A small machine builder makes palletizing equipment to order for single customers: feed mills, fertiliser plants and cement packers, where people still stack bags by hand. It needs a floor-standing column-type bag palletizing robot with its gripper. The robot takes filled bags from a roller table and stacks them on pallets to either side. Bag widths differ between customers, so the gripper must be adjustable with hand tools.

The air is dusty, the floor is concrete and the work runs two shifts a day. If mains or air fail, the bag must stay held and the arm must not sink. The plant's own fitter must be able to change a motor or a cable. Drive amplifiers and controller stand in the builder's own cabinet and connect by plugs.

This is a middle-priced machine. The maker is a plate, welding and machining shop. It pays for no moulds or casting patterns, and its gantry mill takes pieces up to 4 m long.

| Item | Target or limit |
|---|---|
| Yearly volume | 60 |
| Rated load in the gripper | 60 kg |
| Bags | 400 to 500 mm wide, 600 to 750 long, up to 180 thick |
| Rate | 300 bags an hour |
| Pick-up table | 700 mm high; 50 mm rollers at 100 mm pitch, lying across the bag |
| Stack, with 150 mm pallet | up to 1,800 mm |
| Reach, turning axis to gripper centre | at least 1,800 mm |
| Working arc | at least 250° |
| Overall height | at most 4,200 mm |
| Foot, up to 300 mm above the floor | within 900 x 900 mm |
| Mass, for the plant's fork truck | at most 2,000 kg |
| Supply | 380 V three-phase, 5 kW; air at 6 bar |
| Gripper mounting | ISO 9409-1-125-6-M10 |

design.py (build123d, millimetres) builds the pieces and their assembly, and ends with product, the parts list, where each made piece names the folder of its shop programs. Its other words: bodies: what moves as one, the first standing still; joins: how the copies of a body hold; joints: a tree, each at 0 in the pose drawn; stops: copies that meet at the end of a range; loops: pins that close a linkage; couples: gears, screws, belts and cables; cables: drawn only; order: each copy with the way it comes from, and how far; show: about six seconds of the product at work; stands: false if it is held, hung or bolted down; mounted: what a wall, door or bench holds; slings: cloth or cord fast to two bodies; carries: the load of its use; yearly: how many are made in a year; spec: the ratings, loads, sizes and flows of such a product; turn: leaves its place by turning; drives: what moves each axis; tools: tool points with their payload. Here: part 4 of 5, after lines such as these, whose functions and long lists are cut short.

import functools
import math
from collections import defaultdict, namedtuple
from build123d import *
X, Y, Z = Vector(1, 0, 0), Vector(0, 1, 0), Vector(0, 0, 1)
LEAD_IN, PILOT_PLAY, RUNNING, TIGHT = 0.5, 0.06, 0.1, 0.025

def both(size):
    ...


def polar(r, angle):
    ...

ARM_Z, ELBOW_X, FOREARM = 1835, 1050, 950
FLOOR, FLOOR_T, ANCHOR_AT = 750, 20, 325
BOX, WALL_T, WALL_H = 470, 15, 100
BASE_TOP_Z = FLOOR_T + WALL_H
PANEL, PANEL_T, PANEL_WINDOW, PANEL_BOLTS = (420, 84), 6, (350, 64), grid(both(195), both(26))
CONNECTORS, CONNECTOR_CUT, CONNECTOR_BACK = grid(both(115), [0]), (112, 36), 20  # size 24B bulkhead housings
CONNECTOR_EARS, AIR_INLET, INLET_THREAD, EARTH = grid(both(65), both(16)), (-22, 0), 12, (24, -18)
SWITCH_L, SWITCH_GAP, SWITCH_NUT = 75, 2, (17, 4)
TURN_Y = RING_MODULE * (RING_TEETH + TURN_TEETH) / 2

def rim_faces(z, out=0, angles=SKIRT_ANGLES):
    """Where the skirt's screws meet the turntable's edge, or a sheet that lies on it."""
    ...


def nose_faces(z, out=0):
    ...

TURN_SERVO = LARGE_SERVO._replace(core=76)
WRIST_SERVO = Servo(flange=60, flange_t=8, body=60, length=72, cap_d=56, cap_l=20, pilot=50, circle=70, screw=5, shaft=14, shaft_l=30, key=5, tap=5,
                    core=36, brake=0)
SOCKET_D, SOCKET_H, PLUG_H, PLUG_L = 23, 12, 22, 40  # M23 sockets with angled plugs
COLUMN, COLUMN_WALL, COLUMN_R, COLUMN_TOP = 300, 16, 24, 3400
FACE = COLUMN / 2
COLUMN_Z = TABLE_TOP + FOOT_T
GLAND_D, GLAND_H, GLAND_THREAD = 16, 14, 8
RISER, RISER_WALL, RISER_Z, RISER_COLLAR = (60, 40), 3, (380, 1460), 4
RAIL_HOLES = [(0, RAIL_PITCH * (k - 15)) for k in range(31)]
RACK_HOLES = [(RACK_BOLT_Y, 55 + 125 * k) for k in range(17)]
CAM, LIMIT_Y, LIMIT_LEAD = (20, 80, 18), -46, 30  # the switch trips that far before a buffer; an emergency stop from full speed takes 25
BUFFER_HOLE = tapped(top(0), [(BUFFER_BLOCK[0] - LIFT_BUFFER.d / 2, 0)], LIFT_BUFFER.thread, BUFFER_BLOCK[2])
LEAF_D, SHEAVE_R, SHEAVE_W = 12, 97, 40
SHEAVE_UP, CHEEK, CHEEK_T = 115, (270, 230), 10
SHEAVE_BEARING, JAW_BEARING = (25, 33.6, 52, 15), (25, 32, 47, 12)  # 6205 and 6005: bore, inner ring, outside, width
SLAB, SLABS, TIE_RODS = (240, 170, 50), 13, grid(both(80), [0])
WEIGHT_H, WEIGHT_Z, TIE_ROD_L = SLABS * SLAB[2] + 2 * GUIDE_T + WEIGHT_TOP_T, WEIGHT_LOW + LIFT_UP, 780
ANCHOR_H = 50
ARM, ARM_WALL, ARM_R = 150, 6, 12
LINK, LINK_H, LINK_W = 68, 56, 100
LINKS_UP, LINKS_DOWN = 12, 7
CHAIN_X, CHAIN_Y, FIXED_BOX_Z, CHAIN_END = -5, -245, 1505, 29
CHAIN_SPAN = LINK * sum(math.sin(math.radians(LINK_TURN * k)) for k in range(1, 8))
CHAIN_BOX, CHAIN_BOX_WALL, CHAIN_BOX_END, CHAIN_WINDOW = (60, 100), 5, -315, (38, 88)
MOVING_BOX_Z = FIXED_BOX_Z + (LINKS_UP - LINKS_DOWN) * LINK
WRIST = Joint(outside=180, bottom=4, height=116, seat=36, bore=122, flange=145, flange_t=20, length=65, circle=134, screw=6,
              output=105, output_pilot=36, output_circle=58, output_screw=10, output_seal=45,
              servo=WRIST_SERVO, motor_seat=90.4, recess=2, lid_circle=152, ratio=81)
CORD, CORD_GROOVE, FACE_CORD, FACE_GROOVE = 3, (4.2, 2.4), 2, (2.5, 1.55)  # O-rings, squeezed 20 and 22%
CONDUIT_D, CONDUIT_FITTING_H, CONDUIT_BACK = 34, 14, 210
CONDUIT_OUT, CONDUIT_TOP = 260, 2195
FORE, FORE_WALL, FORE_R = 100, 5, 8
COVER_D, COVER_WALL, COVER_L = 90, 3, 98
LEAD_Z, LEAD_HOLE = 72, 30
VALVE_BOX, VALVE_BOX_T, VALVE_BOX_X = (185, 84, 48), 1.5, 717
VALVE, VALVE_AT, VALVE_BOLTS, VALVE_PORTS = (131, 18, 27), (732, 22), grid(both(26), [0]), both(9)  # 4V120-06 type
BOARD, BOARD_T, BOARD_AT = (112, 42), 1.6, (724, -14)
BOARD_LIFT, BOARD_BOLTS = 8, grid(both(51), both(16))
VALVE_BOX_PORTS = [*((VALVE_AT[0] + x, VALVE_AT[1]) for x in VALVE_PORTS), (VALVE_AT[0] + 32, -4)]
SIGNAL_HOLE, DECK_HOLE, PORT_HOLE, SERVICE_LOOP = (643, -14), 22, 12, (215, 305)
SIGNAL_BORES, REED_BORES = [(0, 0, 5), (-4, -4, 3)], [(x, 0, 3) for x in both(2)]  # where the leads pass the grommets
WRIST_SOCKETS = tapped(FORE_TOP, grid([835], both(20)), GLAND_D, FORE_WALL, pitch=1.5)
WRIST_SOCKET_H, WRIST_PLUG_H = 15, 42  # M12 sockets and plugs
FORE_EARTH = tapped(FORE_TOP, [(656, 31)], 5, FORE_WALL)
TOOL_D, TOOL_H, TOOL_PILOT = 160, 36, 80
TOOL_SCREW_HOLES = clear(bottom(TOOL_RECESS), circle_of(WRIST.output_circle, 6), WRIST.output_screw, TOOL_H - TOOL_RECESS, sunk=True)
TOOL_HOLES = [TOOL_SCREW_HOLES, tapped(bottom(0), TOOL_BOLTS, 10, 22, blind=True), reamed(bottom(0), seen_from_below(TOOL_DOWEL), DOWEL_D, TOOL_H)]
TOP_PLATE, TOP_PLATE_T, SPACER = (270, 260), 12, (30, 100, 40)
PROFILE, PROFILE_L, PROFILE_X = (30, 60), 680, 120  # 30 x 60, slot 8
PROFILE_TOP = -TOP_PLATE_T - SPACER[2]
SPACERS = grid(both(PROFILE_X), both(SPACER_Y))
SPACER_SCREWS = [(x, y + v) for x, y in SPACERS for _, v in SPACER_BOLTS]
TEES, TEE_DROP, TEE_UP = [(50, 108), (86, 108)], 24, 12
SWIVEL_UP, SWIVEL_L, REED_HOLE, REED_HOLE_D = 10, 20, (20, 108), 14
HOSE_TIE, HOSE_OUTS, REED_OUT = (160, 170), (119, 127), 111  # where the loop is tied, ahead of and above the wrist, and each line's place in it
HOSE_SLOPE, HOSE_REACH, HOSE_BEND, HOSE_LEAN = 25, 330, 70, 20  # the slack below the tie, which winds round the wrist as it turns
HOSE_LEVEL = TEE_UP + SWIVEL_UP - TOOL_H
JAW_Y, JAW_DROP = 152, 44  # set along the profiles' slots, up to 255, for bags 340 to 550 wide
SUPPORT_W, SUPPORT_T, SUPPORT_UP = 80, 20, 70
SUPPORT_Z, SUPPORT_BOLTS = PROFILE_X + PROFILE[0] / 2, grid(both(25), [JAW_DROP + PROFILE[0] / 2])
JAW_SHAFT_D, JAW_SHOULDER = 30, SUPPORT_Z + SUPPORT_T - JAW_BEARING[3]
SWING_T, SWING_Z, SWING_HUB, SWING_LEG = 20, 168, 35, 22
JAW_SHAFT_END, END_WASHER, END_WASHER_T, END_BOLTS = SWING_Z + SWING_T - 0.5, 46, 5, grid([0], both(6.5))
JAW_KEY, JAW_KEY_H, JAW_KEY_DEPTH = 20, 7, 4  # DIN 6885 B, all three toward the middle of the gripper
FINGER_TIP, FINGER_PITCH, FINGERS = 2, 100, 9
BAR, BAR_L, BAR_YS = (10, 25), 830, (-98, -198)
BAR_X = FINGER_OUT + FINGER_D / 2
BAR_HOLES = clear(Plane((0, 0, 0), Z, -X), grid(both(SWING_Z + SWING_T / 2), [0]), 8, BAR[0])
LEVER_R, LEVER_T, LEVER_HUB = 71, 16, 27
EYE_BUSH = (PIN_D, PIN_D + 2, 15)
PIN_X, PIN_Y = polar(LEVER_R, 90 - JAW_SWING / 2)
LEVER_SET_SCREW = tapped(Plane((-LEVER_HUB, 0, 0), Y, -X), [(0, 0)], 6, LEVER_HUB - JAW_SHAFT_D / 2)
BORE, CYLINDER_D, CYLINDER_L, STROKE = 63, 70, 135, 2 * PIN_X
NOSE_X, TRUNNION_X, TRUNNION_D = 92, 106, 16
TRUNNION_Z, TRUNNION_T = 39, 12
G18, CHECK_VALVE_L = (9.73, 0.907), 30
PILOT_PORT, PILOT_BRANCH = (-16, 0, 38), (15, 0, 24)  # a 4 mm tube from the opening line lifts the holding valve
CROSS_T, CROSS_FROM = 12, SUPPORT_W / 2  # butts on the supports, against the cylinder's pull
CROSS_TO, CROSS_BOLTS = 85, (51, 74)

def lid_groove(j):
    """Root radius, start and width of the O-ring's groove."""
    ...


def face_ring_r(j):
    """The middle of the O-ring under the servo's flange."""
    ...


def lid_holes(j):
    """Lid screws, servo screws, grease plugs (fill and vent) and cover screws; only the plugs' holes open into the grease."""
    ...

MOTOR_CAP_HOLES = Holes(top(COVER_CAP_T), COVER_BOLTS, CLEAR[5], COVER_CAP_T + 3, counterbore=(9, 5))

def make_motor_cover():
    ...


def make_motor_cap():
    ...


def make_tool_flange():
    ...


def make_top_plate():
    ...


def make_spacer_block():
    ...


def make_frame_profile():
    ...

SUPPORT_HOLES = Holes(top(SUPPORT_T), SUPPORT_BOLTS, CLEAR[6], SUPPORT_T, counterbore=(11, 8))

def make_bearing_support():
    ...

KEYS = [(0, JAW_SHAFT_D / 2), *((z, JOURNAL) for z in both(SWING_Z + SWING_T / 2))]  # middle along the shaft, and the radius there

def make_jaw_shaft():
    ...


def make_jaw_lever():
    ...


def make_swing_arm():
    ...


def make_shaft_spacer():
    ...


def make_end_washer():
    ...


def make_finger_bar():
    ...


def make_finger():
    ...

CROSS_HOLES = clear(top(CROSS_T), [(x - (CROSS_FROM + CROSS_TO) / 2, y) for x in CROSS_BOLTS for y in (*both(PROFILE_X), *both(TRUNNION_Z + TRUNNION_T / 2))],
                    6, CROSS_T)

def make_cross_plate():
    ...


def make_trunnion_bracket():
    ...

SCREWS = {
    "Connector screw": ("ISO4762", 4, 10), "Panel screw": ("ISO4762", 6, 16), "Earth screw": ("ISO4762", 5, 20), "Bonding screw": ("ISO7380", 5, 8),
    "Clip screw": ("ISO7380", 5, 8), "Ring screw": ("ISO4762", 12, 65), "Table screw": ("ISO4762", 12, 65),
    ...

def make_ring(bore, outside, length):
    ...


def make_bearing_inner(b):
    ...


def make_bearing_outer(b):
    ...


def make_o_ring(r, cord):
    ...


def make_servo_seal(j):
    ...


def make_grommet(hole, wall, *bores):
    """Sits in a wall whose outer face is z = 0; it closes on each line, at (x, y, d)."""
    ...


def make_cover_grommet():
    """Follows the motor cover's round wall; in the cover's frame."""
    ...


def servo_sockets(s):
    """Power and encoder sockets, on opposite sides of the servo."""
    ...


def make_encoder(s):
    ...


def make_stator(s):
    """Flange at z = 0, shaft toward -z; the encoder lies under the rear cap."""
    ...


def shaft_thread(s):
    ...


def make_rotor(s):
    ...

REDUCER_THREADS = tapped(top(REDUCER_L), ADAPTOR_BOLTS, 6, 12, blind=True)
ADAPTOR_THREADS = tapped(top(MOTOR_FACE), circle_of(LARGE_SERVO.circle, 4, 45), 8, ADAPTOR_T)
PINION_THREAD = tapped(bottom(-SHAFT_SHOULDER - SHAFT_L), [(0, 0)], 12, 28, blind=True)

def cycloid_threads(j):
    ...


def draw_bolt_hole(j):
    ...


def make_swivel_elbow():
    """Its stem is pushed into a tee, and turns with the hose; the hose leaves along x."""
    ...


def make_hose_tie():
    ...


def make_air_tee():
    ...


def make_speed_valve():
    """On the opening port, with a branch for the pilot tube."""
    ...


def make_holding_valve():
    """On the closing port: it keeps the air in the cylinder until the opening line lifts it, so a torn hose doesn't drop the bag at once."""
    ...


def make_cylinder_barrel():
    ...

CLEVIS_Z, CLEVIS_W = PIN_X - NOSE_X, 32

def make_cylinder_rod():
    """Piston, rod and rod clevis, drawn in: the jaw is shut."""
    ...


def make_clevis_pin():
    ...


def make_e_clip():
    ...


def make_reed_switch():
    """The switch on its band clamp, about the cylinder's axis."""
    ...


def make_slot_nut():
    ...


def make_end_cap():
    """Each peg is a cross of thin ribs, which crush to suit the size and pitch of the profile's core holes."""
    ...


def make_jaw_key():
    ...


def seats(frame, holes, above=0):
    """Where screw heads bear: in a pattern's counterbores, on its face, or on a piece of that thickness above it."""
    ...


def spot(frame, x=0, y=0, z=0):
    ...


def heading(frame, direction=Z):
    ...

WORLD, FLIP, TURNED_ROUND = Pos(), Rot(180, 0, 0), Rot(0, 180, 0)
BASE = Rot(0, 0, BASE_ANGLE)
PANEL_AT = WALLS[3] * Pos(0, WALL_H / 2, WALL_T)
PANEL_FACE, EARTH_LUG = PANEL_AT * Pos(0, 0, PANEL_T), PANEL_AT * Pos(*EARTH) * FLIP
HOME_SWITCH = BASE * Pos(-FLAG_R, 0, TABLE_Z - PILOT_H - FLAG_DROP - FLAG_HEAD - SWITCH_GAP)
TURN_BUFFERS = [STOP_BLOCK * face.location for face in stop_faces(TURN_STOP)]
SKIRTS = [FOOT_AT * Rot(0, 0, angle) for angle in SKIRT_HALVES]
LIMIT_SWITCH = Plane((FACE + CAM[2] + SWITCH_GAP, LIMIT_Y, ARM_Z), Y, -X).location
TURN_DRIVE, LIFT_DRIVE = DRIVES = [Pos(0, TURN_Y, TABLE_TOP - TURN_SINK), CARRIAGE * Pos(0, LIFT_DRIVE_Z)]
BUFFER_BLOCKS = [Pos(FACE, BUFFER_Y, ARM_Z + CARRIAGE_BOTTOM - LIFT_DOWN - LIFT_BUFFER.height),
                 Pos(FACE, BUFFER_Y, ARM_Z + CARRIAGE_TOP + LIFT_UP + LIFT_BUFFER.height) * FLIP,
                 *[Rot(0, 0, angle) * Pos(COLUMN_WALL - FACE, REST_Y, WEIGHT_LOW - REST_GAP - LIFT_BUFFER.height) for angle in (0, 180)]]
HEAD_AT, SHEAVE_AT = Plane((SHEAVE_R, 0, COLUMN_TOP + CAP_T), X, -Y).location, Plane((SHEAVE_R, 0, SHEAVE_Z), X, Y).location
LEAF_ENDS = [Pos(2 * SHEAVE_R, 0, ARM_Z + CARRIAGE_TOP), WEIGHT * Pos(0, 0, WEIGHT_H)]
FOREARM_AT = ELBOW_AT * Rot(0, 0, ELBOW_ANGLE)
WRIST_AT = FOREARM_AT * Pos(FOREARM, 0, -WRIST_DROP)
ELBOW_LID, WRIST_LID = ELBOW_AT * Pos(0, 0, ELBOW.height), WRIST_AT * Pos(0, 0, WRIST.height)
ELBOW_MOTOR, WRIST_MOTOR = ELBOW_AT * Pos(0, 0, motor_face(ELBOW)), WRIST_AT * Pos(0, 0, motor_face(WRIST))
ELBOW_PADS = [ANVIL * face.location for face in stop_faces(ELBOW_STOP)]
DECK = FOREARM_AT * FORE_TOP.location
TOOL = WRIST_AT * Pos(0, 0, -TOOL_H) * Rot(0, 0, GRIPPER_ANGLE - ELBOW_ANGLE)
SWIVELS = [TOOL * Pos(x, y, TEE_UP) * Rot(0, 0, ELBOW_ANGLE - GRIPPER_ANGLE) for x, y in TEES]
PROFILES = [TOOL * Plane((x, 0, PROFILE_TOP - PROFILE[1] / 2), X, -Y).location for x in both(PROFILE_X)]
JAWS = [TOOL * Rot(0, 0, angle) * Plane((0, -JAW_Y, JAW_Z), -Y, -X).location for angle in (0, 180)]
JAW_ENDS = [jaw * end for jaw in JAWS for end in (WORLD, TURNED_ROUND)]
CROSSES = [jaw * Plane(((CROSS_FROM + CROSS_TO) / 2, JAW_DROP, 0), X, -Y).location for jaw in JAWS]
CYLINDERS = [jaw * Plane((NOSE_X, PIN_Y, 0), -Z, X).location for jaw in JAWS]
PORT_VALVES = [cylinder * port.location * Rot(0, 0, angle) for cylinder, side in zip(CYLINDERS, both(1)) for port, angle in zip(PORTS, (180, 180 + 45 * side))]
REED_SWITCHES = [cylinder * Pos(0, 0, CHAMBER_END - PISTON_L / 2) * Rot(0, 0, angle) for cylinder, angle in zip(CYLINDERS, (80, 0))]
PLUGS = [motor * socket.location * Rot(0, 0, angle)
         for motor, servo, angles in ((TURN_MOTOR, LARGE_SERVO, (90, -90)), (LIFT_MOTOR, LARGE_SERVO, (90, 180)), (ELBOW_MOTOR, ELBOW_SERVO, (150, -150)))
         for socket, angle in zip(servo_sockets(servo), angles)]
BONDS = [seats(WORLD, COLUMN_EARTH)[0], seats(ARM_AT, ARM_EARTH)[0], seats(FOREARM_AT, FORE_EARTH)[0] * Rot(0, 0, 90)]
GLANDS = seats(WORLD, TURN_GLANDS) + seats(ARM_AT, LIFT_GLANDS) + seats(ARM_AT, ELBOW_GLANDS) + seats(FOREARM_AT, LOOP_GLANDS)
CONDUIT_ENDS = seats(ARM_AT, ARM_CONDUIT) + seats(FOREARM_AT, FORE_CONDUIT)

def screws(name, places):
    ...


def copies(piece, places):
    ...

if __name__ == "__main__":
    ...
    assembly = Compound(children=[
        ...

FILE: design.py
        WRIST_MOTOR * Pos(0, 0, FACE_CORD / 2 - FACE_GROOVE[1]) * make_servo_seal(WRIST),  # Wrist servo seal-1
        WRIST_MOTOR * make_stator(WRIST_SERVO),  # Wrist stator-1
        WRIST_MOTOR * make_rotor(WRIST_SERVO),  # Wrist rotor-1
        WRIST_MOTOR * make_encoder(WRIST_SERVO),  # Wrist encoder-1
        *screws("Wrist draw bolt", seats(WRIST_AT, draw_bolt_hole(WRIST))),  # Wrist draw bolt
        *screws("Wrist servo screw", seats(WRIST_LID, lid_holes(WRIST)[1], WRIST_SERVO.flange_t)),  # Wrist servo screw
        WRIST_MOTOR * make_motor_cover(),  # Motor cover-1
        WRIST_MOTOR * make_cover_grommet(),  # Cover grommet-1
        WRIST_MOTOR * Pos(0, 0, COVER_L) * make_motor_cap(),  # Motor cap-1
        *screws("Cover screw", seats(WRIST_MOTOR * Pos(0, 0, COVER_L), MOTOR_CAP_HOLES)),  # Cover screw
        TOOL * make_tool_flange(),  # Tool flange-1
        TOOL * Pos(0, 0, TOOL_H + FACE_CORD / 2 - FACE_GROOVE[1]) * make_o_ring(WRIST.output_seal, FACE_CORD),  # Wrist output seal-1
        *screws("Tool screw", seats(TOOL, TOOL_SCREW_HOLES)),  # Tool screw

        TOOL * make_top_plate(),  # Top plate-1

        *screws("Gripper screw", seats(TOOL, TOOL_HOLES[1], TOP_PLATE_T)),  # Gripper screw
        *copies(make_air_tee(), [TOOL * Pos(x, y) for x, y in TEES]),  # Air tee
        *copies(make_swivel_elbow(), SWIVELS),  # Swivel elbow
        WRIST_AT * Pos(HOSE_TIE[0], 0, HOSE_TIE[1]) * Rot(0, HOSE_SLOPE - 90, 0) * make_hose_tie(),  # Hose tie-1
        TOOL * Pos(*REED_HOLE) * make_grommet(REED_HOLE_D, TOP_PLATE_T, *REED_BORES),  # Plate grommet-1
        *copies(make_spacer_block(), [TOOL * Pos(x, y, PROFILE_TOP) for x, y in SPACERS]),  # Spacer block
        *screws("Spacer screw", [TOOL * Pos(x, y) for x, y in SPACER_SCREWS]),  # Spacer screw
        *copies(make_frame_profile(), PROFILES),  # Frame profile
        *copies(make_end_cap(), [profile * end * Pos(0, 0, PROFILE_L / 2) for end in (WORLD, TURNED_ROUND) for profile in PROFILES]),  # End cap
        *copies(make_slot_nut(), [TOOL * Pos(x, y, PROFILE_TOP) for x, y in SPACER_SCREWS]
                + [end * Plane((x, y, SUPPORT_Z), Y, Z).location for end in JAW_ENDS for x, y in SUPPORT_BOLTS]
                + [jaw * Plane((x, JAW_DROP, z), Z, -Y).location for jaw in JAWS for x in CROSS_BOLTS for z in both(PROFILE_X)]),  # Slot nut
        *copies(make_bearing_support(), [end * Pos(0, 0, SUPPORT_Z) for end in JAW_ENDS]),  # Bearing support
        *screws("Support screw", [seat for end in JAW_ENDS for seat in seats(end * Pos(0, 0, SUPPORT_Z), SUPPORT_HOLES)]),  # Support screw
        *copies(make_bearing_outer(JAW_BEARING), [end * Pos(0, 0, JAW_SHOULDER) for end in JAW_ENDS]),  # Jaw bearing outer
        *copies(make_bearing_inner(JAW_BEARING), [end * Pos(0, 0, JAW_SHOULDER) for end in JAW_ENDS]),  # Jaw bearing inner
        *copies(make_jaw_shaft(), JAWS),  # Jaw shaft
        *copies(make_jaw_key(), [jaw * Plane((JAW_KEY_DEPTH - r, 0, z), Z, -X).location for jaw in JAWS for z, r in KEYS]),  # Jaw key
        *copies(make_jaw_lever(), JAWS),  # Jaw lever
        *copies(make_ring(*EYE_BUSH), [jaw * Pos(PIN_X, PIN_Y, -EYE_BUSH[2] / 2) for jaw in JAWS]),  # Lever bush
        *screws("Lever screw", [seats(jaw, LEVER_SET_SCREW, JAW_SHAFT_D / 2 + JAW_KEY_H - JAW_KEY_DEPTH + SCREWS["Lever screw"][2] - LEVER_HUB)[0]
                                for jaw in JAWS]),  # Lever screw
        *copies(make_shaft_spacer(), [end * Pos(0, 0, SUPPORT_Z + SUPPORT_T) for end in JAW_ENDS]),  # Shaft spacer
        *copies(make_swing_arm(), [jaw * Pos(0, 0, z) for jaw in JAWS for z in (SWING_Z, -SWING_Z - SWING_T)]),  # Swing arm
        *copies(make_end_washer(), [end * Pos(0, 0, SWING_Z + SWING_T) for end in JAW_ENDS]),  # End washer
        *screws("End screw", [end * Pos(x, y, SWING_Z + SWING_T + END_WASHER_T) for end in JAW_ENDS for x, y in END_BOLTS]),  # End screw
        *copies(make_finger_bar(), [jaw * Pos(BAR_X, y) for jaw in JAWS for y in BAR_YS]),  # Finger bar
        *screws("Bar screw", [seat for jaw in JAWS for y in BAR_YS for seat in seats(jaw * Pos(BAR_X, y), BAR_HOLES)]),  # Bar screw
        *copies(make_finger(), [jaw * Pos(0, 0, FINGER_PITCH * (k - FINGERS // 2)) for jaw in JAWS for k in range(FINGERS)]),  # Finger
        *copies(make_cross_plate(), CROSSES),  # Cross plate
        *screws("Cross screw", [cross * Pos(x, y, CROSS_T) for cross in CROSSES for x, y in CROSS_HOLES.points if abs(y) == PROFILE_X]),  # Cross screw
        *screws("Trunnion screw", [cross * Pos(x, y, CROSS_T) for cross in CROSSES for x, y in CROSS_HOLES.points if abs(y) < PROFILE_X]),  # Trunnion screw
        *copies(make_trunnion_bracket(), (brackets := [jaw * Pos(0, 0, z) for jaw in JAWS
            for z in (TRUNNION_Z, -TRUNNION_Z - TRUNNION_T)])),  # Trunnion bracket
        *copies(make_ring(TRUNNION_D, TRUNNION_D + 2, TRUNNION_T), [bracket * Pos(TRUNNION_X, PIN_Y) for bracket in brackets]),  # Trunnion bush
        *copies(make_cylinder_barrel(), CYLINDERS),  # Cylinder barrel
        *copies(make_cylinder_rod(), CYLINDERS),  # Cylinder rod
        *copies(make_clevis_pin(), [jaw * Pos(PIN_X, PIN_Y, -CLEVIS_W / 2) for jaw in JAWS]),  # Clevis pin
        *copies(make_e_clip(), [jaw * Pos(PIN_X, PIN_Y, CLEVIS_W / 2 + RUNNING) for jaw in JAWS]),  # Pin clip
        *copies(make_holding_valve(), PORT_VALVES[::2]),  # Holding valve
        *copies(make_speed_valve(), PORT_VALVES[1::2]),  # Speed valve
        *copies(make_reed_switch(), REED_SWITCHES),  # Reed switch
    ])


# ---- cables and air lines
def way(body, corners, radius):
    """Points and headings along straight runs with round corners, of one radius or each of its own."""
    corners = [Vector(c) for c in corners]
    runs = [(b - a).normalized() for a, b in zip(corners, corners[1:])]
    points = [(corners[0], runs[0])]
    for corner, before, after, r in zip(corners[1:], runs, runs[1:], radius if isinstance(radius, list) else [radius] * len(runs)):
        short = r * math.tan(math.radians(before.get_angle(after) / 2))
        points += [(corner - before * short, before), (corner + after * short, after)]
    return [[body, list(p), list(d)] for p, d in (*points, (corners[-1], runs[-1]))]


def out_of(fitting, *lengths):
    return [spot(fitting, 0, 0, length) for length in lengths]


def into_plug(plug, run):
    return [spot(plug, PLUG_L + run, 0, PLUG_H), spot(plug, PLUG_L, 0, PLUG_H)]


def line(d, through, finish="black rubber"):
    return {"d": d, "finish": finish, "through": through}


LANE, BEND = 10, 32
SLACK_OUT, SLACK_START, SLACK_END = 180, -140, -75  # the slack loop's outer turn, and its first and last run beside the panel
LANES = [Vector(i - 1, j - 1, (i + j) % 3 - 1) * LANE for i in range(3) for j in range(3)]
POWER, SIGNAL, AIR = CONNECTORS[0][0], CONNECTORS[1][0], AIR_INLET[0]


def from_base(inlet, lane):
    """From a connector's back once round the base in a loose spiral, and up through the slewing ring.

    The spiral opens and closes as the column turns. Of leads made for 180 degrees a metre, the 1.3 m between the two bars ask 110 at most.
    """
    height, back = (0, INLET_THREAD) if inlet == AIR else (lane.Z, CONNECTOR_BACK)
    start, level, out = spot(PANEL_FACE, inlet, height, -back), FLOOR_T + WALL_H / 2, SLACK_OUT
    joining = (SLACK_START if inlet > POWER / 2 else SLACK_START + 100, out)
    loop = [joining, (out, out), (out, -out), (SLACK_END, -out), (SLACK_END, 0), (0, 0)]
    corners = [start, spot(BASE, SLACK_START + lane.X, -inlet, start.Z), *[spot(BASE, *(lane + (x, y, level))) for x, y in loop],
               spot(BASE, lane.X, lane.Y, BASE_TOP_Z)]
    return way("base", corners, [BEND, 70, 160, 160, 90, 40, BEND])


def up_the_column(inlet, lane):
    """On through the riser, the column's box and the drag chain."""
    riser_y, crown = COLUMN_WALL - FACE + RISER[1] / 2, FIXED_BOX_Z + CHAIN_BOX[1] / 2 + CHAIN_END + LINKS_UP * LINK + 137
    inside = [(0, 0, COLUMN_Z), (0, 0, 325), (CHAIN_X, riser_y, 325), (CHAIN_X, riser_y, FIXED_BOX_Z), (CHAIN_X, CHAIN_Y, FIXED_BOX_Z),
              (CHAIN_X, CHAIN_Y, FIXED_BOX_Z + 100)]
    arch = [(CHAIN_X, CHAIN_Y, crown - 300), (CHAIN_X, CHAIN_Y, crown), (CHAIN_X + CHAIN_SPAN, CHAIN_Y, crown), (CHAIN_X + CHAIN_SPAN, CHAIN_Y, crown - 200)]
    return from_base(inlet + lane.X + lane.Y / 3, lane) + way("column", [lane + p for p in inside], BEND) + way("column", [lane + p for p in arch],
        CHAIN_SPAN / 2 - 6)


def into_the_arm(inlet, lane, y, onward, bend=BEND):
    x, z = CHAIN_X + CHAIN_SPAN + lane.X, MOVING_BOX_Z + lane.Z
    return up_the_column(inlet, lane) + way("carriage", [(x, CHAIN_Y + lane.Y, z + 100), (x, CHAIN_Y + lane.Y, z), (x, y, z), *onward], bend)


def to_turn_motor(inlet, lane, gland, plug):
    inner, outer = out_of(gland, -60, 55)
    return from_base(inlet, lane) + way("column",
                                        [(lane.X, lane.Y, COLUMN_Z), (lane.X, lane.Y, inner.Z), inner, outer, *into_plug(plug, TURN_Y - PLUG_L - outer.Y)],
                                        BEND)


def to_arm_motor(inlet, lane, gland, onward, bend):
    inner = spot(gland)
    return into_the_arm(inlet, lane, inner.Y, [(inner.X, inner.Y, MOVING_BOX_Z + lane.Z), *onward], bend)


def over_the_elbow(x=0, y=0):
    """The conduit's arch, or a line that lies in it."""
    start, end = (spot(fitting, z=CONDUIT_FITTING_H) + (x, y, 0) for fitting in CONDUIT_ENDS)
    crown = Vector((start.X + end.X) / 2, (start.Y + end.Y) / 2, CONDUIT_TOP)
    return [["carriage", list(start), [0, 0, 1]], ["carriage", [start.X, start.Y, CONDUIT_TOP - 200], [0, 0, 1]],
            ["carriage", list(crown), list(Vector(end.X - start.X, end.Y - start.Y, 0).normalized())],
            ["forearm", [end.X, end.Y, CONDUIT_TOP - 220], [0, 0, -1]], ["forearm", list(end), [0, 0, -1]]]


def into_the_forearm(inlet, lane, x, y, depth, onward, bend):
    up, down = (spot(fitting) + (x, y, 0) for fitting in CONDUIT_ENDS)
    return (into_the_arm(inlet, lane, lane.Y, [(up.X, up.Y, MOVING_BOX_Z + lane.Z), up]) + over_the_elbow(x, y)
            + way("forearm", [down, down - Z * depth, *[spot(DECK, *p) for p in onward]], bend))


def to_wrist_motor(inlet, lane, x, y, depth, side):
    """The line as far as its socket on the forearm, and the servo's short lead from the plug on."""
    (u, v), lead_z = WRIST_SOCKETS.points[side > 0], spot(WRIST_MOTOR, z=LEAD_Z - 2).Z - spot(DECK).Z
    lead = [(u, v, WRIST_PLUG_H), (u, v, lead_z), (u + 44, 5 * side, lead_z), (FOREARM - WRIST_SERVO.body / 2 - 5, 5 * side, lead_z)]
    return [line(6, into_the_forearm(inlet, lane, x, y, depth, [(u, v, -depth), (u, v, -GLAND_THREAD)], 24)),
            line(6, way("forearm", [spot(DECK, *p) for p in lead], 24))]


def over_the_wrist(port, out, low):
    """From the valve box down to the gripper, in a loop out from the forearm that is long enough for half a turn each way."""
    loop = [("forearm", (-70, out - 35, 200), (4, 2, 1)), ("forearm", (30, out, 220), X),
            ("forearm", (HOSE_TIE[0], out, HOSE_TIE[1]), X.rotate(Axis.Y, HOSE_SLOPE)),
            ("forearm", (HOSE_REACH, out - HOSE_LEAN, HOSE_LEVEL + HOSE_BEND), -Z),
            ("gripper", (HOSE_REACH - HOSE_BEND, out - HOSE_LEAN / 2, HOSE_LEVEL), -X), ("gripper", (80, out, low), -X)]
    return [["forearm", list(spot(DECK, *port, VALVE_BOX[2] + 2)), [0, 0, 1]],
            *[[body, list(spot(WRIST_AT, *p)), list(heading(WRIST_AT, Vector(d).normalized()))] for body, p, d in loop]]


def to_tee(port, swivel, out):
    return [["forearm", list(spot(DECK, *port, VALVE[2] + 14)), [0, 0, 1]], *over_the_wrist(port, out, HOSE_LEVEL),
            ["gripper", list(spot(swivel, SWIVEL_L, 0, SWIVEL_UP)), list(heading(swivel, -X))]]


def pilot_tube(k):
    holding, speed = PORT_VALVES[2 * k:2 * k + 2]
    corners = [spot(speed, *PILOT_BRANCH), spot(speed, *PILOT_BRANCH[:2], PILOT_PORT[2]), spot(holding * Pos(-20, 0), *PILOT_PORT), spot(holding, *PILOT_PORT)]
    return way(f"cylinder {k + 1}", corners, 13)


def to_cylinder(k, tee, elbow):
    side, z = (-1, 1)[k], -TOP_PLATE_T - TEE_DROP
    outlet = [spot(TOOL, tee[0], tee[1] + side * run, z) for run in (20, 30)]
    return way("gripper", outlet, BEND) + way(f"cylinder {k + 1}", [spot(elbow, run, 0, 14) for run in (32, 22)], BEND)


# The board's plugs, from its middle: the line from the cabinet, the valve's two coils, the two reed switches.
BOARD_PLUGS = {"J1": (-34, -11), "J2": (-36, 13), "J3": (34, 13), "J4": (12, -11), "J5": (30, -11)}
PLUG_TOP = BOARD_LIFT + BOARD_T + 9


def at_board(name, up=0):
    return (BOARD_AT[0] + BOARD_PLUGS[name][0], BOARD_AT[1] + BOARD_PLUGS[name][1], PLUG_TOP + up)


def to_coil(name, side):
    x, y, z = VALVE_AT[0] + side * 55, VALVE_AT[1], VALVE[2] - 4
    return way("forearm", [spot(DECK, *p) for p in (at_board(name), at_board(name, 18), (x, y, PLUG_TOP + 18), (x, y, z))], 10)


def to_reed_switch(k, name):
    side, (x, y), off = (-1, 1)[k], VALVE_BOX_PORTS[2], REED_BORES[k][0]
    port, landing, switch = (x + off, y), (REED_HOLE[0] + off, REED_HOLE[1]), polar(CYLINDER_D / 2 + 4, 50)
    return (way("forearm", [spot(DECK, *at_board(name)), spot(DECK, *at_board(name, 8)), spot(DECK, *port, VALVE_BOX[2] - 13),
                            spot(DECK, *port, VALVE_BOX[2] - 3)], 10) + over_the_wrist(port, REED_OUT + off, 45)
            + way("gripper", [spot(TOOL, *landing, 20), spot(TOOL, *landing, -32), spot(TOOL, landing[0], landing[1] + 60 * side, -32)], 14)
            + way(f"cylinder {k + 1}", [spot(REED_SWITCHES[k], *switch, z) for z in (-40, -13)], BEND))


def into_lug(lug, run):
    return [spot(lug, -22 - run, 0, 3), spot(lug, -22, 0, 3)]


def earth_wires():
    """From the power connector's earth to a stud on the base, the column, the inner arm and the forearm."""
    to_base = way("base", [*[spot(PANEL_FACE, POWER + 42, -12, -depth) for depth in (CONNECTOR_BACK, PANEL_T + 42)], spot(EARTH_LUG, -60, 0, 42),
                           *into_lug(EARTH_LUG, 38)], 12)
    lane, between, run = Vector(30, -30, 0), Vector(1, 1, 1) * LANE / 2, into_lug(BONDS[0], 68)
    to_column = from_base(POWER + 30, lane) + way("column", [lane + Z * COLUMN_Z, lane + Z * run[0].Z, *run], 16)
    run = into_lug(BONDS[1], 40)
    to_arm = into_the_arm(POWER, between, -30, [(run[0].X, -30, MOVING_BOX_Z + between.Z), *run], 16)
    x, y, (u, v) = SIGNAL_HOLE[0] + SIGNAL_BORES[1][0], SIGNAL_HOLE[1] + SIGNAL_BORES[1][1], FORE_EARTH.points[0]
    to_forearm = into_the_forearm(POWER, -between, 0, 0, 24, [(x, y, -24), (x, y, 32), (u, v - 32, 32), (u, v - 32, 3), (u, v - 22, 3)], 9.5)
    return [line(d, through, "#8fb020 plastic") for d, through in ((4, to_base), (4, to_column), (4, to_arm), (3, to_forearm))]


home, limit = spot(HOME_SWITCH, z=-SWITCH_L), spot(LIMIT_SWITCH, z=-SWITCH_L)
lift_power, lift_encoder, elbow_power, elbow_encoder = (spot(gland) for gland in GLANDS[2:6])
CABLES = [
    line(9, to_turn_motor(POWER - 30, Vector(30, 30, 0), GLANDS[0], PLUGS[0])),
    line(6, to_turn_motor(SIGNAL + 30, Vector(-30, 30, 0), GLANDS[1], PLUGS[1])),
    line(4, way("base", [home, home - Z * 14, *[spot(PANEL_FACE, SIGNAL - 35, up, -depth) for up, depth in ((22, 75), (12, 40), (12, CONNECTOR_BACK))]], 13)),
    line(9, to_arm_motor(POWER, LANES[0], GLANDS[2], [lift_power - Z * 47, lift_power - (0, 66, 47), *into_plug(PLUGS[2], 46)], 29)),
    line(6, to_arm_motor(SIGNAL, LANES[1], GLANDS[3], into_plug(PLUGS[3], spot(PLUGS[3]).X - PLUG_L - lift_encoder.X), 24)),
    line(4, into_the_arm(SIGNAL, LANES[2], LIMIT_Y, [limit + X * 50, limit], 16)),
    line(7, to_arm_motor(POWER, LANES[3], GLANDS[4], [elbow_power + Z * 34, *into_plug(PLUGS[4], 22)], 24)),
    line(6, to_arm_motor(SIGNAL, LANES[5], GLANDS[5], [elbow_encoder + Z * 40, *into_plug(PLUGS[5], 30)], 24)),
    *to_wrist_motor(POWER, LANES[6], 5, 5, 40, 1), *to_wrist_motor(SIGNAL, LANES[7], -5, 5, 52, -1),
    line(5, into_the_forearm(SIGNAL, LANES[8], -5, -5, 35,
                             [(SERVICE_LOOP[0], 0, -35), (SERVICE_LOOP[0], 0, -FORE - 35), (SERVICE_LOOP[0] + 25, 0, -FORE - 75),
                              (SERVICE_LOOP[1] - 25, 0, -FORE - 75), (SERVICE_LOOP[1], 0, -FORE - 35),
                                                              (SERVICE_LOOP[1], 0, -78), (*SIGNAL_HOLE, -78), (*SIGNAL_HOLE, 38), at_board("J1", 19),
                                                              at_board("J1")], 17)),
    line(8, into_the_forearm(AIR, LANES[4], 5, -5, 64, [(*VALVE_AT, -64), (*VALVE_AT, -CHECK_VALVE_L)], BEND), "#1f5fd0 plastic"),
    line(CONDUIT_D, over_the_elbow(), "black plastic"),
    *[line(8, to_tee(*ends), "#1f5fd0 plastic") for ends in zip(VALVE_BOX_PORTS, SWIVELS, HOSE_OUTS)],
    *[line(8, to_cylinder(k, tee, PORT_VALVES[2 * k + n]), "#1f5fd0 plastic") for k in range(2) for n, tee in enumerate(TEES)],
    *[line(4, pilot_tube(k), "#1f5fd0 plastic") for k in range(2)],
    line(3, to_coil("J2", -1)), line(3, to_coil("J3", 1)), line(3, to_reed_switch(0, "J4")), line(3, to_reed_switch(1, "J5")),
    *earth_wires(),
    line(LEAF_D, [["carriage", list(spot(LEAF_ENDS[0], z=ANCHOR_H)), [0, 0, 1]],
                  *[["column", list(spot(HEAD_AT, polar(SHEAVE_R, a)[0], SHEAVE_UP + polar(SHEAVE_R, a)[1])), [polar(1, a + 90)[0], 0, polar(1, a + 90)[1]]]
                    for a in range(0, 181, 30)],
                  ["counterweight", list(spot(LEAF_ENDS[1], z=ANCHOR_H)), [0, 0, -1]]], "blackened steel"),
]


# ---- order of assembly; on() also notes the body that carries each copy. Welds are MIG fillets, on sheet and stainless TIG.
BODIES, JOINS = defaultdict(list), []
UP, DOWN, FORWARD = Z, -Z, X


def on(body, name, *numbers):
    """The copies of a piece with these numbers (copy 1, if none is given)."""
    names = [f"{name}-{n}" for n in numbers or (1,)]
    BODIES[body] += names
    return names


def upto(last, first=1):
    return range(first, last + 1)


def put(names, way=None, travel=0, **joined):
    """One step; a word such as weld=[...] joins its copies to those named."""
    JOINS.extend([name, other, how] for how, others in joined.items() for name in names for other in others)
    return {"put": names, **({"from": list(way), "travel": travel} if way else {})}


def group(name, steps, way, travel, **joined):
    """Steps done aside, and then put in as one; a word such as weld=[a, b] joins two copies as it arrives."""
    JOINS.extend([*pair, how] for how, pair in joined.items())
    return [{"group": name, "steps": steps}, {"put": [f"@{name}"], "from": list(way), "travel": travel}]


def paired(names, others, how):
    JOINS.extend([a, b, how] for a, b in zip(names, others))
    return names


def by_path(names, *moves, **joined):
    """One step whose way in has corners; the moves lead from its place outward."""
    return {**put(names, **joined), "path": [list(move) for move in moves]}


def servo_parts(axis, body):
    parts = ["stator", "encoder"] + ["brake", "nameplate"] * (axis != "Wrist")
    return [name for part in parts for name in on(body, f"{axis} {part}")] + on(f"{axis.lower()} rotor", f"{axis} rotor")


def large_drive(axis, body, k, frame):
    """The pinion is fitted on the bench and passes the pilot bore; adaptor and servo follow once the reducer's screws are tight."""
    out, shaft, rotor, four = heading(frame), f"{axis.lower()} pinion", f"{axis.lower()} rotor", upto(4 * k, 4 * k - 3)
    steps = [put(on(body, f"{axis} reducer case") + on(shaft, f"{axis} reducer output") + on(rotor, f"{axis} reducer input")),
             put(on(shaft, f"{axis} pinion"), -out, 70), put(on(shaft, "Pinion washer", k), -out, 40), put(on(shaft, "Pinion screw", k), -out, 60)]
    return [*group(f"{axis.lower()} drive", steps, out, 110), put(on(body, "Reducer screw", *four), out, 140),
            put(on(body, f"{axis} motor adaptor"), out, 70), put(on(body, "Adaptor screw", *four), out, 80),
            put(servo_parts(axis, body), out, 70), put(on(body, "Large servo screw", *four), out, 230),
            *[put(on(body, "Servo plug", n), heading(PLUGS[n - 1]), 16) for n in (2 * k - 1, 2 * k)]]


def cycloid_joint(axis, body, moved, k):
    """The input gear is bolted to the servo on the bench, and goes in with it through the lid."""
    rotor = f"{axis.lower()} rotor"
    reducer = on(body, f"{axis} reducer case") + on(moved, f"{axis} reducer output")
    motor = [put(servo_parts(axis, body)), put(on(rotor, f"{axis} reducer input"), DOWN, 50), put(on(rotor, f"{axis} draw bolt"), DOWN, 120)]
    return [
        *group(f"{axis.lower()} reducer", [put(reducer), put(on(body, f"{axis} O-ring"), UP, 130)], DOWN, 190),
        put(on(body, f"{axis} case screw", *upto(16)), DOWN, 60),
        *group(f"{axis.lower()} lid", [put(on(body, f"{axis} lid")), put(on(body, f"{axis} O-ring", 2), DOWN, 60)], UP, 70),
        put(on(body, "Lid screw", *upto(6 * k, 6 * k - 5)), UP, 30),
        put(on(body, f"{axis} servo seal"), UP, 60), *group(f"{axis.lower()} motor", motor, UP, 180), put(on(body, f"{axis} servo screw", *upto(4)), UP, 200),
        put(on(body, "Grease plug", 2 * k - 1, 2 * k), UP, 20),
    ]


def output_fittings(axis, body, k, flange):
    return [put(on(body, "Output dowel", k), UP, 30, press=[flange]), put(on(body, f"{axis} output seal"), UP, 20),
            put(on(body, "Grease plug", 4 + k), DOWN, 120)]


def chain_box(body, name, k):
    steps = [put(on(body, "Box flange", k)), put(on(body, name), -Y, 20, weld=[f"Box flange-{k}"]), put(on(body, "Box cap", k), -Y, 20, weld=[f"{name}-1"]),
             put(on(body, "Flange grommet", k), Y, 20)]
    return [*group(name.lower(), steps, -Y, 30), put(on(body, "Box screw", *upto(4 * k, 4 * k - 3)), -Y, 30)]


def jaw(k):
    """Shaft, lever, bearings and swing arms of one jaw, then its ladder of fingers and its cylinder."""
    body, barrel, rod, frame = f"jaw {k}", f"cylinder {k}", f"rod {k}", JAWS[k - 1]
    along, out = heading(frame), heading(frame, X)
    ends = list(zip((2 * k - 1, 2 * k), (along, -along)))
    lever = [put(on(body, "Jaw lever", k)), put(on(body, "Lever bush", k), along, 20, press=[f"Jaw lever-{k}"])]
    steps = [*group(f"shaft {k}", [put(on(body, "Jaw shaft", k)), put(on(body, "Jaw key", 3 * k - 2), -out, 20), *group(f"lever {k}", lever, along, 220),
                                   put(on(body, "Lever screw", k), -out, 20)], DOWN, 120)]
    for (n, way), key in zip(ends, (3 * k, 3 * k - 1)):
        bearing = paired(on("gripper", "Jaw bearing outer", n), [f"Bearing support-{n}"], "press") + on(body, "Jaw bearing inner", n)
        steps += [put(on("gripper", "Bearing support", n), way, 70), put(on("gripper", "Support screw", 2 * n - 1, 2 * n), way, 40), put(bearing, way, 60),
                  put(on(body, "Shaft spacer", n), way, 50),
                  put(on(body, "Jaw key", key), -out, 20), put(on(body, "Swing arm", n), way, 40), put(on(body, "End washer", n), way, 20),
                  put(on(body, "End screw", 2 * n - 1, 2 * n), way, 30)]
    bars = [f"Finger bar-{n}" for n, _ in ends]
    fingers = upto(FINGERS * k, FINGERS * (k - 1) + 1)
    steps += group(f"ladder {k}", [put(on(body, "Finger bar", 2 * k - 1)), put(on(body, "Finger", *fingers), -out, 30, weld=bars[:1]),
                                   put(on(body, "Finger bar", 2 * k), out, 30, weld=[f"Finger-{n}" for n in fingers])], DOWN, 160)
    steps += [put(on(body, "Bar screw", *upto(4 * k, 4 * k - 3)), -out, 30)]
    cylinder = [put(on(barrel, "Cylinder barrel", k) + on(rod, "Cylinder rod", k)), put(on(barrel, "Reed switch", k), out, 60, clamp=[f"Cylinder barrel-{k}"]),
                put(on(barrel, "Holding valve", k) + on(barrel, "Speed valve", k), UP, 20)]
    for n, way in ends:
        cylinder += group(f"bracket {n}", [put(on("gripper", "Trunnion bracket", n)),
                                           put(on("gripper", "Trunnion bush", n), way, 20, press=[f"Trunnion bracket-{n}"])], way, 20)
    cylinder += [put(on("gripper", "Cross plate", k), DOWN, 20), put(on("gripper", "Trunnion screw", *upto(4 * k, 4 * k - 3)), DOWN, 30)]
    return steps + [*group(f"cylinder {k}", cylinder, out, 260), put(on("gripper", "Cross screw", *upto(4 * k, 4 * k - 3)), DOWN, 25),
                    put(on(rod, "Clevis pin", k), -along, 45), put(on(rod, "Pin clip", k), -out, 25)]


TUBE, ACROSS, OUTWARD = "Column tube-1", heading(TOOL, Y), heading(PANEL_AT)
PANEL_STEPS = [
    put(on("base", "Connector panel")), put(on("base", "Tie bar"), -OUTWARD, 20, weld=["Connector panel-1"]),
    put(on("base", "Power connector") + on("base", "Signal connector") + on("base", "Air inlet"), OUTWARD, 40),
    put(on("base", "Connector screw", *upto(8)), OUTWARD, 40),
    put(on("base", "Earth lug"), -OUTWARD, 20), put(on("base", "Earth screw"), -OUTWARD, 30), put(on("base", "Earth nut"), OUTWARD, 20),
]
TABLE_STEPS = [
    put(on("column", "Turntable")), put(on("column", "Flag nut", 1, 2), DOWN, 20), put(on("column", "Flag bolt", 1, 2), DOWN, 50),
    put(on("column", "Cable bush", 2), DOWN, 70), put(on("column", "Bush screw", 4, 5, 6), DOWN, 30),
    put(on("column", "Striker", 1, 2), DOWN, 20), put(on("column", "Striker screw", *upto(4)), DOWN, 90),
    put(on("base", "Slewing ring outer") + on("column", "Slewing ring inner"), DOWN, 70), put(on("column", "Table screw", *upto(12)), DOWN, 90),
    put(on("column", "Foot dowel", 1, 2), UP, 30, press=["Turntable-1"]), put(on("column", "Grease nipple", 3), UP, 20),
]
STOP_STEPS = [put(on("base", "Stop block")), *[put(on("base", "Turn buffer", n), heading(place), 30) for n, place in enumerate(TURN_BUFFERS, 1)]]
BASE_STEPS = [
    put(on("base", "Floor plate")), put(on("base", "Connector wall"), UP, 20, weld=["Floor plate-1"]),
    *[put(on("base", "Base wall", n), UP, 120, weld=["Floor plate-1"]) for n in upto(3)],
    put(on("base", "Base top"), UP, 20, weld=["Connector wall-1", *[f"Base wall-{n}" for n in upto(3)]]),
    put(on("base", "Floor anchor", *upto(8)), UP, 40),
    put(on("base", "Cable bush"), UP, 70), put(on("base", "Bush screw", 1, 2, 3), UP, 30),
    put(on("base", "Proximity switch"), UP, 50), put(on("base", "Switch nut"), DOWN, 40),
    {"group": "panel", "steps": PANEL_STEPS},  # it comes in over the middle anchor, drops behind it, and slides home
    by_path(["@panel"], OUTWARD * 62, Z * 36, OUTWARD * 120),
    put(on("base", "Panel screw", *upto(4)), OUTWARD, 30),
    *group("turntable", TABLE_STEPS, UP, 70), put(on("base", "Ring screw", *upto(12)), UP, 130),
    *[step for n, skirt in enumerate(SKIRTS, 1)
      for step in group(f"skirt {n}", [put(on("column", "Skirt", n)), put(on("column", "Skirt floor", n), DOWN, 20, weld=[f"Skirt-{n}"])], heading(skirt, X),
                        320)],
    *group("guard", [put(on("column", "Pinion guard")), put(on("column", "Guard floor"), DOWN, 20, weld=["Pinion guard-1"])], Y, 160),
    *[put(on("column", "Skirt screw", n), face.z_dir, 20) for n, face in enumerate(rim_faces(0) + nose_faces(0), 1)],
    *group("turn stop", STOP_STEPS, UP, 110), put(on("base", "Stop screw", *upto(4)), UP, 130),
]
COLUMN_WELDMENT = [
    put(on("column", "Column tube")), put(on("column", "Cable riser"), DOWN, 1250, weld=[TUBE]),
    put(on("column", "Buffer block", 3, 4), DOWN, 260, weld=[TUBE]),
    *group("foot", [put(on("column", "Foot plate")), put(on("column", "Lead bar"), UP, 20, weld=["Foot plate-1"])], DOWN, 30, weld=["Foot plate-1", TUBE]),
    *[put(on("column", "Foot rib", n, n + 1), way, 100, weld=[TUBE, "Foot plate-1"]) for n, way in ((1, -Y), (3, -X), (5, Y))],
    put(on("column", "Fork loop", 1, 2) + on("column", "Switch pad", 1, 2), -Y, 30, weld=[TUBE]), put(on("column", "Fork loop", 3, 4), Y, 30, weld=[TUBE]),
    put(on("column", "Rail pad", 1, 2), FORWARD, 30, weld=[TUBE]), put(on("column", "Rack pad"), FORWARD, 30, weld=[TUBE]),
    put(on("column", "Limit cam", 1, 2) + on("column", "Buffer block", 1, 2), FORWARD, 40, weld=[TUBE]),
    by_path(on("column", "Riser bush"), DOWN * 16, Y * (FACE - COLUMN_WALL - RISER[1] / 2), UP * 42, -X * 200, press=["Cable riser-1"]),  # through the hatches
    by_path(on("column", "Riser bush", 2), UP * 16, Y * 120, DOWN * 152, Y * 180, press=["Cable riser-1"]),
    *[by_path(on("column", "Buffer", n), UP * 25, -Vector(*tuple(spot(block, BUFFER_HOLE.points[0][0]))[:2]), DOWN * 142.5, -X * 200)
      for n, block in enumerate(BUFFER_BLOCKS[2:], 3)],
]

WEIGHT_STEPS = [
    put(on("counterweight", "Weight slab")), put(on("counterweight", "Weight guide"), UP, 20),
    *[put(on("counterweight", "Weight slab", n), UP, 20) for n in upto(SLABS, 2)],
    put(on("counterweight", "Weight guide", 2), UP, 20), put(on("counterweight", "Weight top"), UP, 20),
    put(on("counterweight", "Tie rod", 1, 2), UP, TIE_ROD_L),
    *[put(on("counterweight", name, n, n + 1), way, 40) for n, way in ((1, DOWN), (3, UP)) for name in ("Large washer", "Lock nut")],
    put(on("counterweight", "Anchor nut", 2), UP, 40), put(on("counterweight", "Chain anchor", 2), UP, 60),
]
SHEAVE_STEPS = [
    put(on("sheave", "Sheave")), put(paired(on("sheave", "Sheave bearing outer"), ["Sheave-1"], "press") + on("column", "Sheave bearing inner"), Y, 30),
    put(on("column", "Sheave spacer"), -Y, 40),
    put(paired(on("sheave", "Sheave bearing outer", 2), ["Sheave-1"], "press") + on("column", "Sheave bearing inner", 2), -Y, 30),
]
HEAD_STEPS = [
    put(on("column", "Head cap")), put(on("column", "Sheave cheek", 1, 2), UP, 20, weld=["Head cap-1"]), *group("sheave", SHEAVE_STEPS, UP, 240),
    put(on("column", "Sheave shim", 1, 2), UP, 140), put(on("column", "Sheave spacer", 2, 3), UP, 140),
    put(on("column", "Sheave axle"), -Y, 120), put(on("column", "Large washer", 5), Y, 40), put(on("column", "Lock nut", 5), Y, 40),
    put(on("column", "Bellows frame", 2), DOWN, 20), put(on("column", "Frame screw", 3, 4), DOWN, 20),
]
CARRIAGE_STEPS = [
    put(on("carriage", "Carriage plate")), put(on("carriage", "Carriage lug", 1, 2), -X, 20), put(on("carriage", "Lug screw", *upto(4)), FORWARD, 50),
    put(on("carriage", "Anchor nut"), UP, 20), put(on("carriage", "Chain anchor"), UP, 50), put(on("carriage", "Proximity switch", 2), FORWARD, 70),
    put(on("carriage", "Switch nut", 2), FORWARD, 20),
    put(on("carriage", "Dowel", 1, 2), FORWARD, 30, press=["Carriage plate-1"]),
    *[put(on("carriage", name, *numbers), way, 20) for k, way in ((3, DOWN), (4, UP))
      for name, numbers in (("Bellows frame", [k]), ("Frame screw", [2 * k - 1, 2 * k]))],
]
ARM_WELDMENT = [
    put(on("carriage", "Arm tube")), put(on("carriage", "Arm flange"), -X, 20, weld=["Arm tube-1"]),
    put(on("carriage", "Elbow housing"), FORWARD, 60, weld=["Arm tube-1"]),
    *[put(on("carriage", "Arm rib", n, n + 1), way, 50, weld=["Arm tube-1", "Arm flange-1"]) for n, way in ((1, UP), (3, DOWN))],
    put(on("carriage", "Elbow anvil"), DOWN, 20, weld=["Arm tube-1"]),
    *[put(on("carriage", name, *numbers), heading(pad), 50) for n, pad in enumerate(ELBOW_PADS, 1)
      for name, numbers in (("Elbow pad", [n]), ("Pad screw", [2 * n - 1, 2 * n]))],
    put(on("carriage", "Cable gland", 3, 4), DOWN, 15), put(on("carriage", "Cable gland", 5, 6) + on("carriage", "Conduit fitting"), UP, 15),
    put(on("carriage", "Earth lug", 3), Y, 20), put(on("carriage", "Bonding screw", 2), Y, 20),
    *[by_path(on("carriage", name, 2), Y * 30, (Z - X) * 25, Y * ARM) for name in ("Cable clip", "Clip screw")],  # through the hand hole
]
FOREARM_WELDMENT = [
    put(on("forearm", "Forearm tube")), put(on("forearm", "Hub tube"), -heading(FOREARM_AT, X), 40, weld=["Forearm tube-1"]),
    put(on("forearm", "Wrist housing"), heading(FOREARM_AT, X), 40, weld=["Forearm tube-1"]),
    # The rims of disc and ring are welded across the forearm's top and bottom walls too: they carry its bending into the hub.
    put(on("forearm", "Hub disc"), UP, 20, weld=["Hub tube-1", "Forearm tube-1"]),
    put(on("forearm", "Hub ring"), DOWN, 20, weld=["Hub tube-1", "Forearm tube-1"]),
    put(on("forearm", "Elbow lug"), UP, 20, weld=["Forearm tube-1"]), *output_fittings("Elbow", "forearm", 1, "Hub disc-1"),
    put(on("forearm", "Wrist socket", 1, 2) + on("forearm", "Conduit fitting", 2), UP, 15), put(on("forearm", "Cable gland", 7, 8), DOWN, 15),
]
VALVE_BOX_STEPS = [put(on("forearm", "Valve box")), put(on("forearm", "Valve box end", 1, 2), DOWN, 50, weld=["Valve box-1"])]
GRIPPER_STEPS = [
    put(on("gripper", "Frame profile", 1, 2)), put(on("gripper", "Slot nut", *upto(24)), ACROSS, PROFILE_L),
    *[put(paired(on("gripper", "End cap", n, n + 1), ["Frame profile-1", "Frame profile-2"], "press"), way, 20) for n, way in ((1, -ACROSS), (3, ACROSS))],
    put(on("gripper", "Spacer block", *upto(4)), UP, 20),
    *group("top plate", [put(on("gripper", "Top plate")), put(on("gripper", "Air tee", 1, 2), DOWN, 40),
                         put(on("gripper", "Plate grommet"), UP, 20, press=["Top plate-1"]),
                         put(paired(on("gripper", "Swivel elbow", 1, 2), ["Air tee-1", "Air tee-2"], "press"), UP, 20)], UP, 60),
    put(on("gripper", "Spacer screw", *upto(8)), UP, 80),
    *jaw(1), *jaw(2),
]
ORDER = [
    *BASE_STEPS, *group("column", COLUMN_WELDMENT, UP, 40), *[put(on("column", "Foot screw", n), UP, 60) for n in upto(12)],
    put(on("column", "Grease nipple", 1, 2), UP, 20), put(on("column", "Key hole cap", 1, 2), UP, 20, press=["Foot plate-1"]),
    *large_drive("Turn", "column", 1, TURN_DRIVE),
    put(on("column", "Earth lug", 2) + on("column", "Cable clip"), -X, 20), put(on("column", "Bonding screw") + on("column", "Clip screw"), -X, 20),
    put(on("column", "Cable gland", 1, 2), Y, 15), put(on("column", "Bellows frame"), FORWARD, 100), put(on("column", "Frame screw", 1, 2), UP, 20),
    put(on("column", "Rail", 1, 2) + on("column", "Rack"), FORWARD, 60),
    put(on("column", "Rail screw", *upto(2 * len(RAIL_HOLES))) + on("column", "Rack screw", *upto(len(RACK_HOLES))), FORWARD, 80),
    put(on("carriage", "Rail block", *upto(4)), UP, 1380), put(on("column", "Buffer"), UP, 30), put(on("column", "Buffer", 2), DOWN, 30),
    *group("carriage", CARRIAGE_STEPS, FORWARD, 100), put(on("carriage", "Block screw", *upto(16)), FORWARD, 50),
    *group("counterweight", WEIGHT_STEPS, UP, 2040), *group("head", HEAD_STEPS, UP, 30), put(on("column", "Cap screw", *upto(8)), UP, 50),
    put(on("column", "Head hood"), UP, 230), put(on("column", "Hood screw", *upto(4)), -X, 20), put(on("column", "Hood screw", *upto(8, 5)), FORWARD, 20),
    *large_drive("Lift", "carriage", 2, LIFT_DRIVE), *group("inner arm", ARM_WELDMENT, FORWARD, 40), put(on("carriage", "Flange screw", *upto(6)), FORWARD, 50),
    put(on("carriage", "Side cover"), -Y, 20), put(on("carriage", "Side screw", 1, 2, 3), -Y, 20), put(on("carriage", "Side cover", 2), Y, 20),
    put(on("carriage", "Side screw", 4, 5, 6), Y, 20),
    put(on("carriage", "Rating plate"), -Y, 20), put(on("carriage", "Rating screw", 1, 2), -Y, 20),
    *cycloid_joint("Elbow", "carriage", "forearm", 1), *[put(on("carriage", "Servo plug", n), heading(PLUGS[n - 1]), 16) for n in (5, 6)],
    *group("forearm", FOREARM_WELDMENT, DOWN, 30), put(on("forearm", "Hub screw", *upto(6)), DOWN, 160), put(on("forearm", "Hub cover"), DOWN, 20),
    put(on("forearm", "Hub cover screw", *upto(4)), DOWN, 20),
    *cycloid_joint("Wrist", "forearm", "gripper", 2),
    *group("motor cover", [put(on("forearm", "Motor cover")), put(on("forearm", "Cover grommet"), -heading(FOREARM_AT, X), 20)], UP, 110),
    put(on("forearm", "Motor cap"), UP, 20), put(on("forearm", "Cover screw", 1, 2), UP, 140), put(on("forearm", "Wrist plug", 1, 2), UP, 20),
    put(on("forearm", "Forearm grommet"), UP, 20, press=["Forearm tube-1"]),
    put(on("forearm", "Earth lug", 4), UP, 20), put(on("forearm", "Bonding screw", 3), UP, 20),
    *group("valve", [put(on("forearm", "Solenoid valve")), put(on("forearm", "Check valve"), DOWN, 20),
                     put(on("forearm", "Silencer", 1, 2), DOWN, 20)], UP, 40),
    put(on("forearm", "Valve screw", 1, 2), UP, 50), put(on("forearm", "Board pillar", *upto(4)) + on("forearm", "Box pillar", 1, 2), UP, 20),
    put(on("forearm", "Terminal board"), UP, 50), put(on("forearm", "Board screw", *upto(4)), UP, 50),
    put(on("forearm", "Box seal"), UP, 60, glue=["Forearm tube-1"]),
    *group("valve box", VALVE_BOX_STEPS, UP, 60), put(on("forearm", "Valve box screw", 1, 2), UP, 20),
    put(on("forearm", "Box grommet", 1, 2) + on("forearm", "Reed grommet"), UP, 20, press=["Valve box-1"]),
    put(on("forearm", "Forearm hatch", 1, 2), DOWN, 20), put(on("forearm", "Forearm hatch screw", *upto(8)), DOWN, 20),
    *group("tool flange", [put(on("gripper", "Tool flange")), *output_fittings("Wrist", "gripper", 2, "Tool flange-1")], DOWN, 20),
    put(on("gripper", "Tool screw", *upto(6)), DOWN, 70),
    put(on("gripper", "Dowel", 3), DOWN, 30, press=["Tool flange-1"]),
    *group("gripper", GRIPPER_STEPS, DOWN, 40), put(on("gripper", "Gripper screw", *upto(6)), DOWN, 50),
    {**put(on("forearm", "Hose tie")), "in_place": "tied"},
    *chain_box("column", "Column box", 1), *chain_box("carriage", "Arm box", 2),
    put(on("column", "Drag chain"), UP, 30), put(on("column", "Chain screw", 1, 2) + on("carriage", "Chain screw", 3, 4), UP, 12),
    put(on("column", "Lower bellows"), FORWARD, 100, glue=["Bellows frame-1", "Bellows frame-3"]),
    put(on("carriage", "Upper bellows"), FORWARD, 100, glue=["Bellows frame-2", "Bellows frame-4"]),
    put(on("carriage", "Arm hatch"), Y, 20), put(on("carriage", "Arm hatch screw", *upto(4)), Y, 20), put(on("column", "Hatch"), -X, 20),
    put(on("column", "Hatch screw", *upto(4)), -X, 20), put(on("column", "Hatch", 2), Y, 20), put(on("column", "Hatch screw", *upto(8, 5)), Y, 20),
]


# ---- pieces
def made(material, finish, *names):
    return {name: {"folder": name.lower().replace(" ", "_"), "material": material, "finish": finish} for name in names}


def bought(name, material, finish, grams, *threads, **more):
    return {"bought": name, "material": material, "finish": finish, "grams": grams, **({"threads": [t for some in threads for t in some]} if threads else {}),
            **more}


def inner(holes):
    return [{"male": False, "d": holes.d, "pitch": holes.pitch, "from": list(spot(seat)), "to": list(spot(seat, z=-holes.depth))}
            for seat in seats(WORLD, holes)]


def outer(d, pitch, start, end, frames=(WORLD,)):
    return [{"male": True, "d": d, "pitch": pitch, "from": list(spot(frame, z=start)), "to": list(spot(frame, z=end))} for frame in frames]


def servo(axis, s, name, stator, rotor, encoder, brake=0):
    sockets = [] if s is WRIST_SERVO else [outer(SOCKET_D, 1, 0, SOCKET_H, [plane.location for plane in servo_sockets(s)])]
    braked = {f"{axis} brake": bought(name, "steel", "zinc steel", brake), f"{axis} nameplate": bought(name, "aluminium", "aluminium", 2)} if brake else {}
    return {f"{axis} stator": bought(name, "aluminium", "black paint", stator, *sockets),
            f"{axis} rotor": bought(name, "steel", "steel", rotor, inner(shaft_thread(s))),
            f"{axis} encoder": bought(name, "PA6", "black plastic", encoder), **braked}


def planetary(axis, ratio, rated):
    name = f"planetary reducer, AB115 type, {ratio}:1, {rated} N m rated, 32 mm shaft for 9 kN across"
    return {f"{axis} reducer case": bought(name, "steel", "#b4ad9c paint", 4200, inner(REDUCER_THREADS)),
            f"{axis} motor adaptor": bought("motor adaptor, 115 frame to 130 flange", "aluminium", "black paint", 1150, inner(ADAPTOR_THREADS)),
            f"{axis} reducer output": bought(name, "steel", "steel", 3300, inner(PINION_THREAD)), f"{axis} reducer input": bought(name, "steel", "steel", 480)}


def cycloidal(axis, j, size, case, output, gear_shaft):
    name = f"cycloidal reducer, {size} type, {j.ratio}:1, with output bearings and lip seal"
    return {f"{axis} reducer case": bought(name, "steel", "blackened steel", case),
            f"{axis} reducer output": bought(name, "steel", "steel", output, inner(cycloid_threads(j))),
            f"{axis} reducer input": bought(name, "steel", "steel", gear_shaft),
            f"{axis} O-ring": bought(f"ORING {2 * lid_groove(j)[0]:g}x{CORD}", "rubber NBR", "black rubber", 4),
            f"{axis} servo seal": bought(f"ORING {2 * face_ring_r(j) - FACE_CORD:g}x{FACE_CORD}", "rubber NBR", "black rubber", 1),
            f"{axis} output seal": bought(f"ORING {2 * j.output_seal - FACE_CORD:g}x{FACE_CORD}", "rubber NBR", "black rubber", 1)}


STEEL, ALUMINIUM = "mild steel S235", "aluminium 6061-T6"
SLEWING_RING = "four-point slewing ring, sealed, 102 teeth module 5, greased through the inner ring's face"
CYLINDER = "air cylinder, bore 63, stroke 60, with trunnion and rod clevis"
PIECES = {
    **made(STEEL, "#77787a paint", "Floor plate"),
    **made(STEEL, "black paint", "Base wall", "Connector wall", "Connector panel", "Tie bar", "Base top", "Fork loop", "Hatch", "Bellows frame",
           "Stop block"),
    **made(STEEL, "white paint", "Turntable", "Skirt", "Skirt floor", "Pinion guard", "Guard floor", "Foot plate", "Foot rib", "Switch pad", "Rail pad",
           "Rack pad", "Limit cam", "Buffer block", "Cable riser", "Head cap", "Sheave cheek", "Head hood",
           "Arm flange", "Arm tube", "Arm hatch", "Arm rib", "Box flange", "Column box", "Arm box", "Box cap", "Elbow housing", "Elbow lid", "Hub disc",
           "Hub tube", "Hub ring", "Hub cover", "Forearm tube",
           "Wrist housing", "Wrist lid", "Valve box", "Valve box end", "Lead bar", "Elbow anvil", "Elbow lug", "Forearm hatch"),
    **made("structural steel S355", "white paint", "Column tube"), **made(STEEL, "#4a4b4d paint", "Carriage plate", "Side cover", "Weight slab", "Weight top"),
    **made(STEEL, "blackened steel", "Striker", "Carriage lug"), **made(STEEL, "zinc steel", "End washer"),
    **made("structural steel S355", "zinc steel", "Jaw lever"),
    **made("steel C45", "zinc steel", "Pinion washer", "Sheave", "Sheave axle", "Sheave spacer", "Tool flange", "Jaw shaft", "Shaft spacer"),
    **made("case-hardening steel 16MnCr5", "steel", "Turn pinion", "Lift pinion"), **made("acetal (POM)", "white plastic", "Weight guide", "Cable bush"),
    **made("acetal (POM)", "black plastic", "Motor cap"),
    **made(ALUMINIUM, "aluminium", "Top plate", "Spacer block", "Bearing support", "Swing arm", "Cross plate", "Trunnion bracket"),
    **made(ALUMINIUM, "white paint", "Motor cover"),
    **made("aluminium 6063-T6", "aluminium", "Frame profile"), **made("aluminium 5052-H32", "aluminium", "Rating plate"),
    **made("stainless steel 304", "stainless steel", "Finger bar", "Finger"),
    **made("FR4", "green plastic", "Terminal board"),
    **{name: {"bought": f"{standard} M{d}x{length}"} for name, (standard, d, length) in SCREWS.items()},
    **{name: {"bought": size} for name, size in (
        ("Flag nut", "ISO4035 M12"), ("Large washer", "ISO7089 M20"), ("Lock nut", "ISO7040 M20"), ("Earth nut", "ISO4032 M5"), ("Anchor nut", "ISO4035 M16"),
        ("Tie rod", f"ROD M20x{TIE_ROD_L}"), ("Foot dowel", "ISO2338 12x36"), ("Dowel", "ISO2338 10x30"), ("Output dowel", "ISO2338 8x24"),
        ("Pin clip", "DIN6799 12"), ("Sheave bearing inner", "BEARING 6205"), ("Sheave bearing outer", "BEARING 6205"),
        ("Jaw bearing inner", "BEARING 6005"), ("Jaw bearing outer", "BEARING 6005"))},
    **servo("Turn", TURN_SERVO, "AC servo motor 1.5 kW 2000 rpm 7.2 N m, high inertia, 24 V brake 14 N m, absolute encoder, IP65", 5250, 3700, 150, brake=1500),
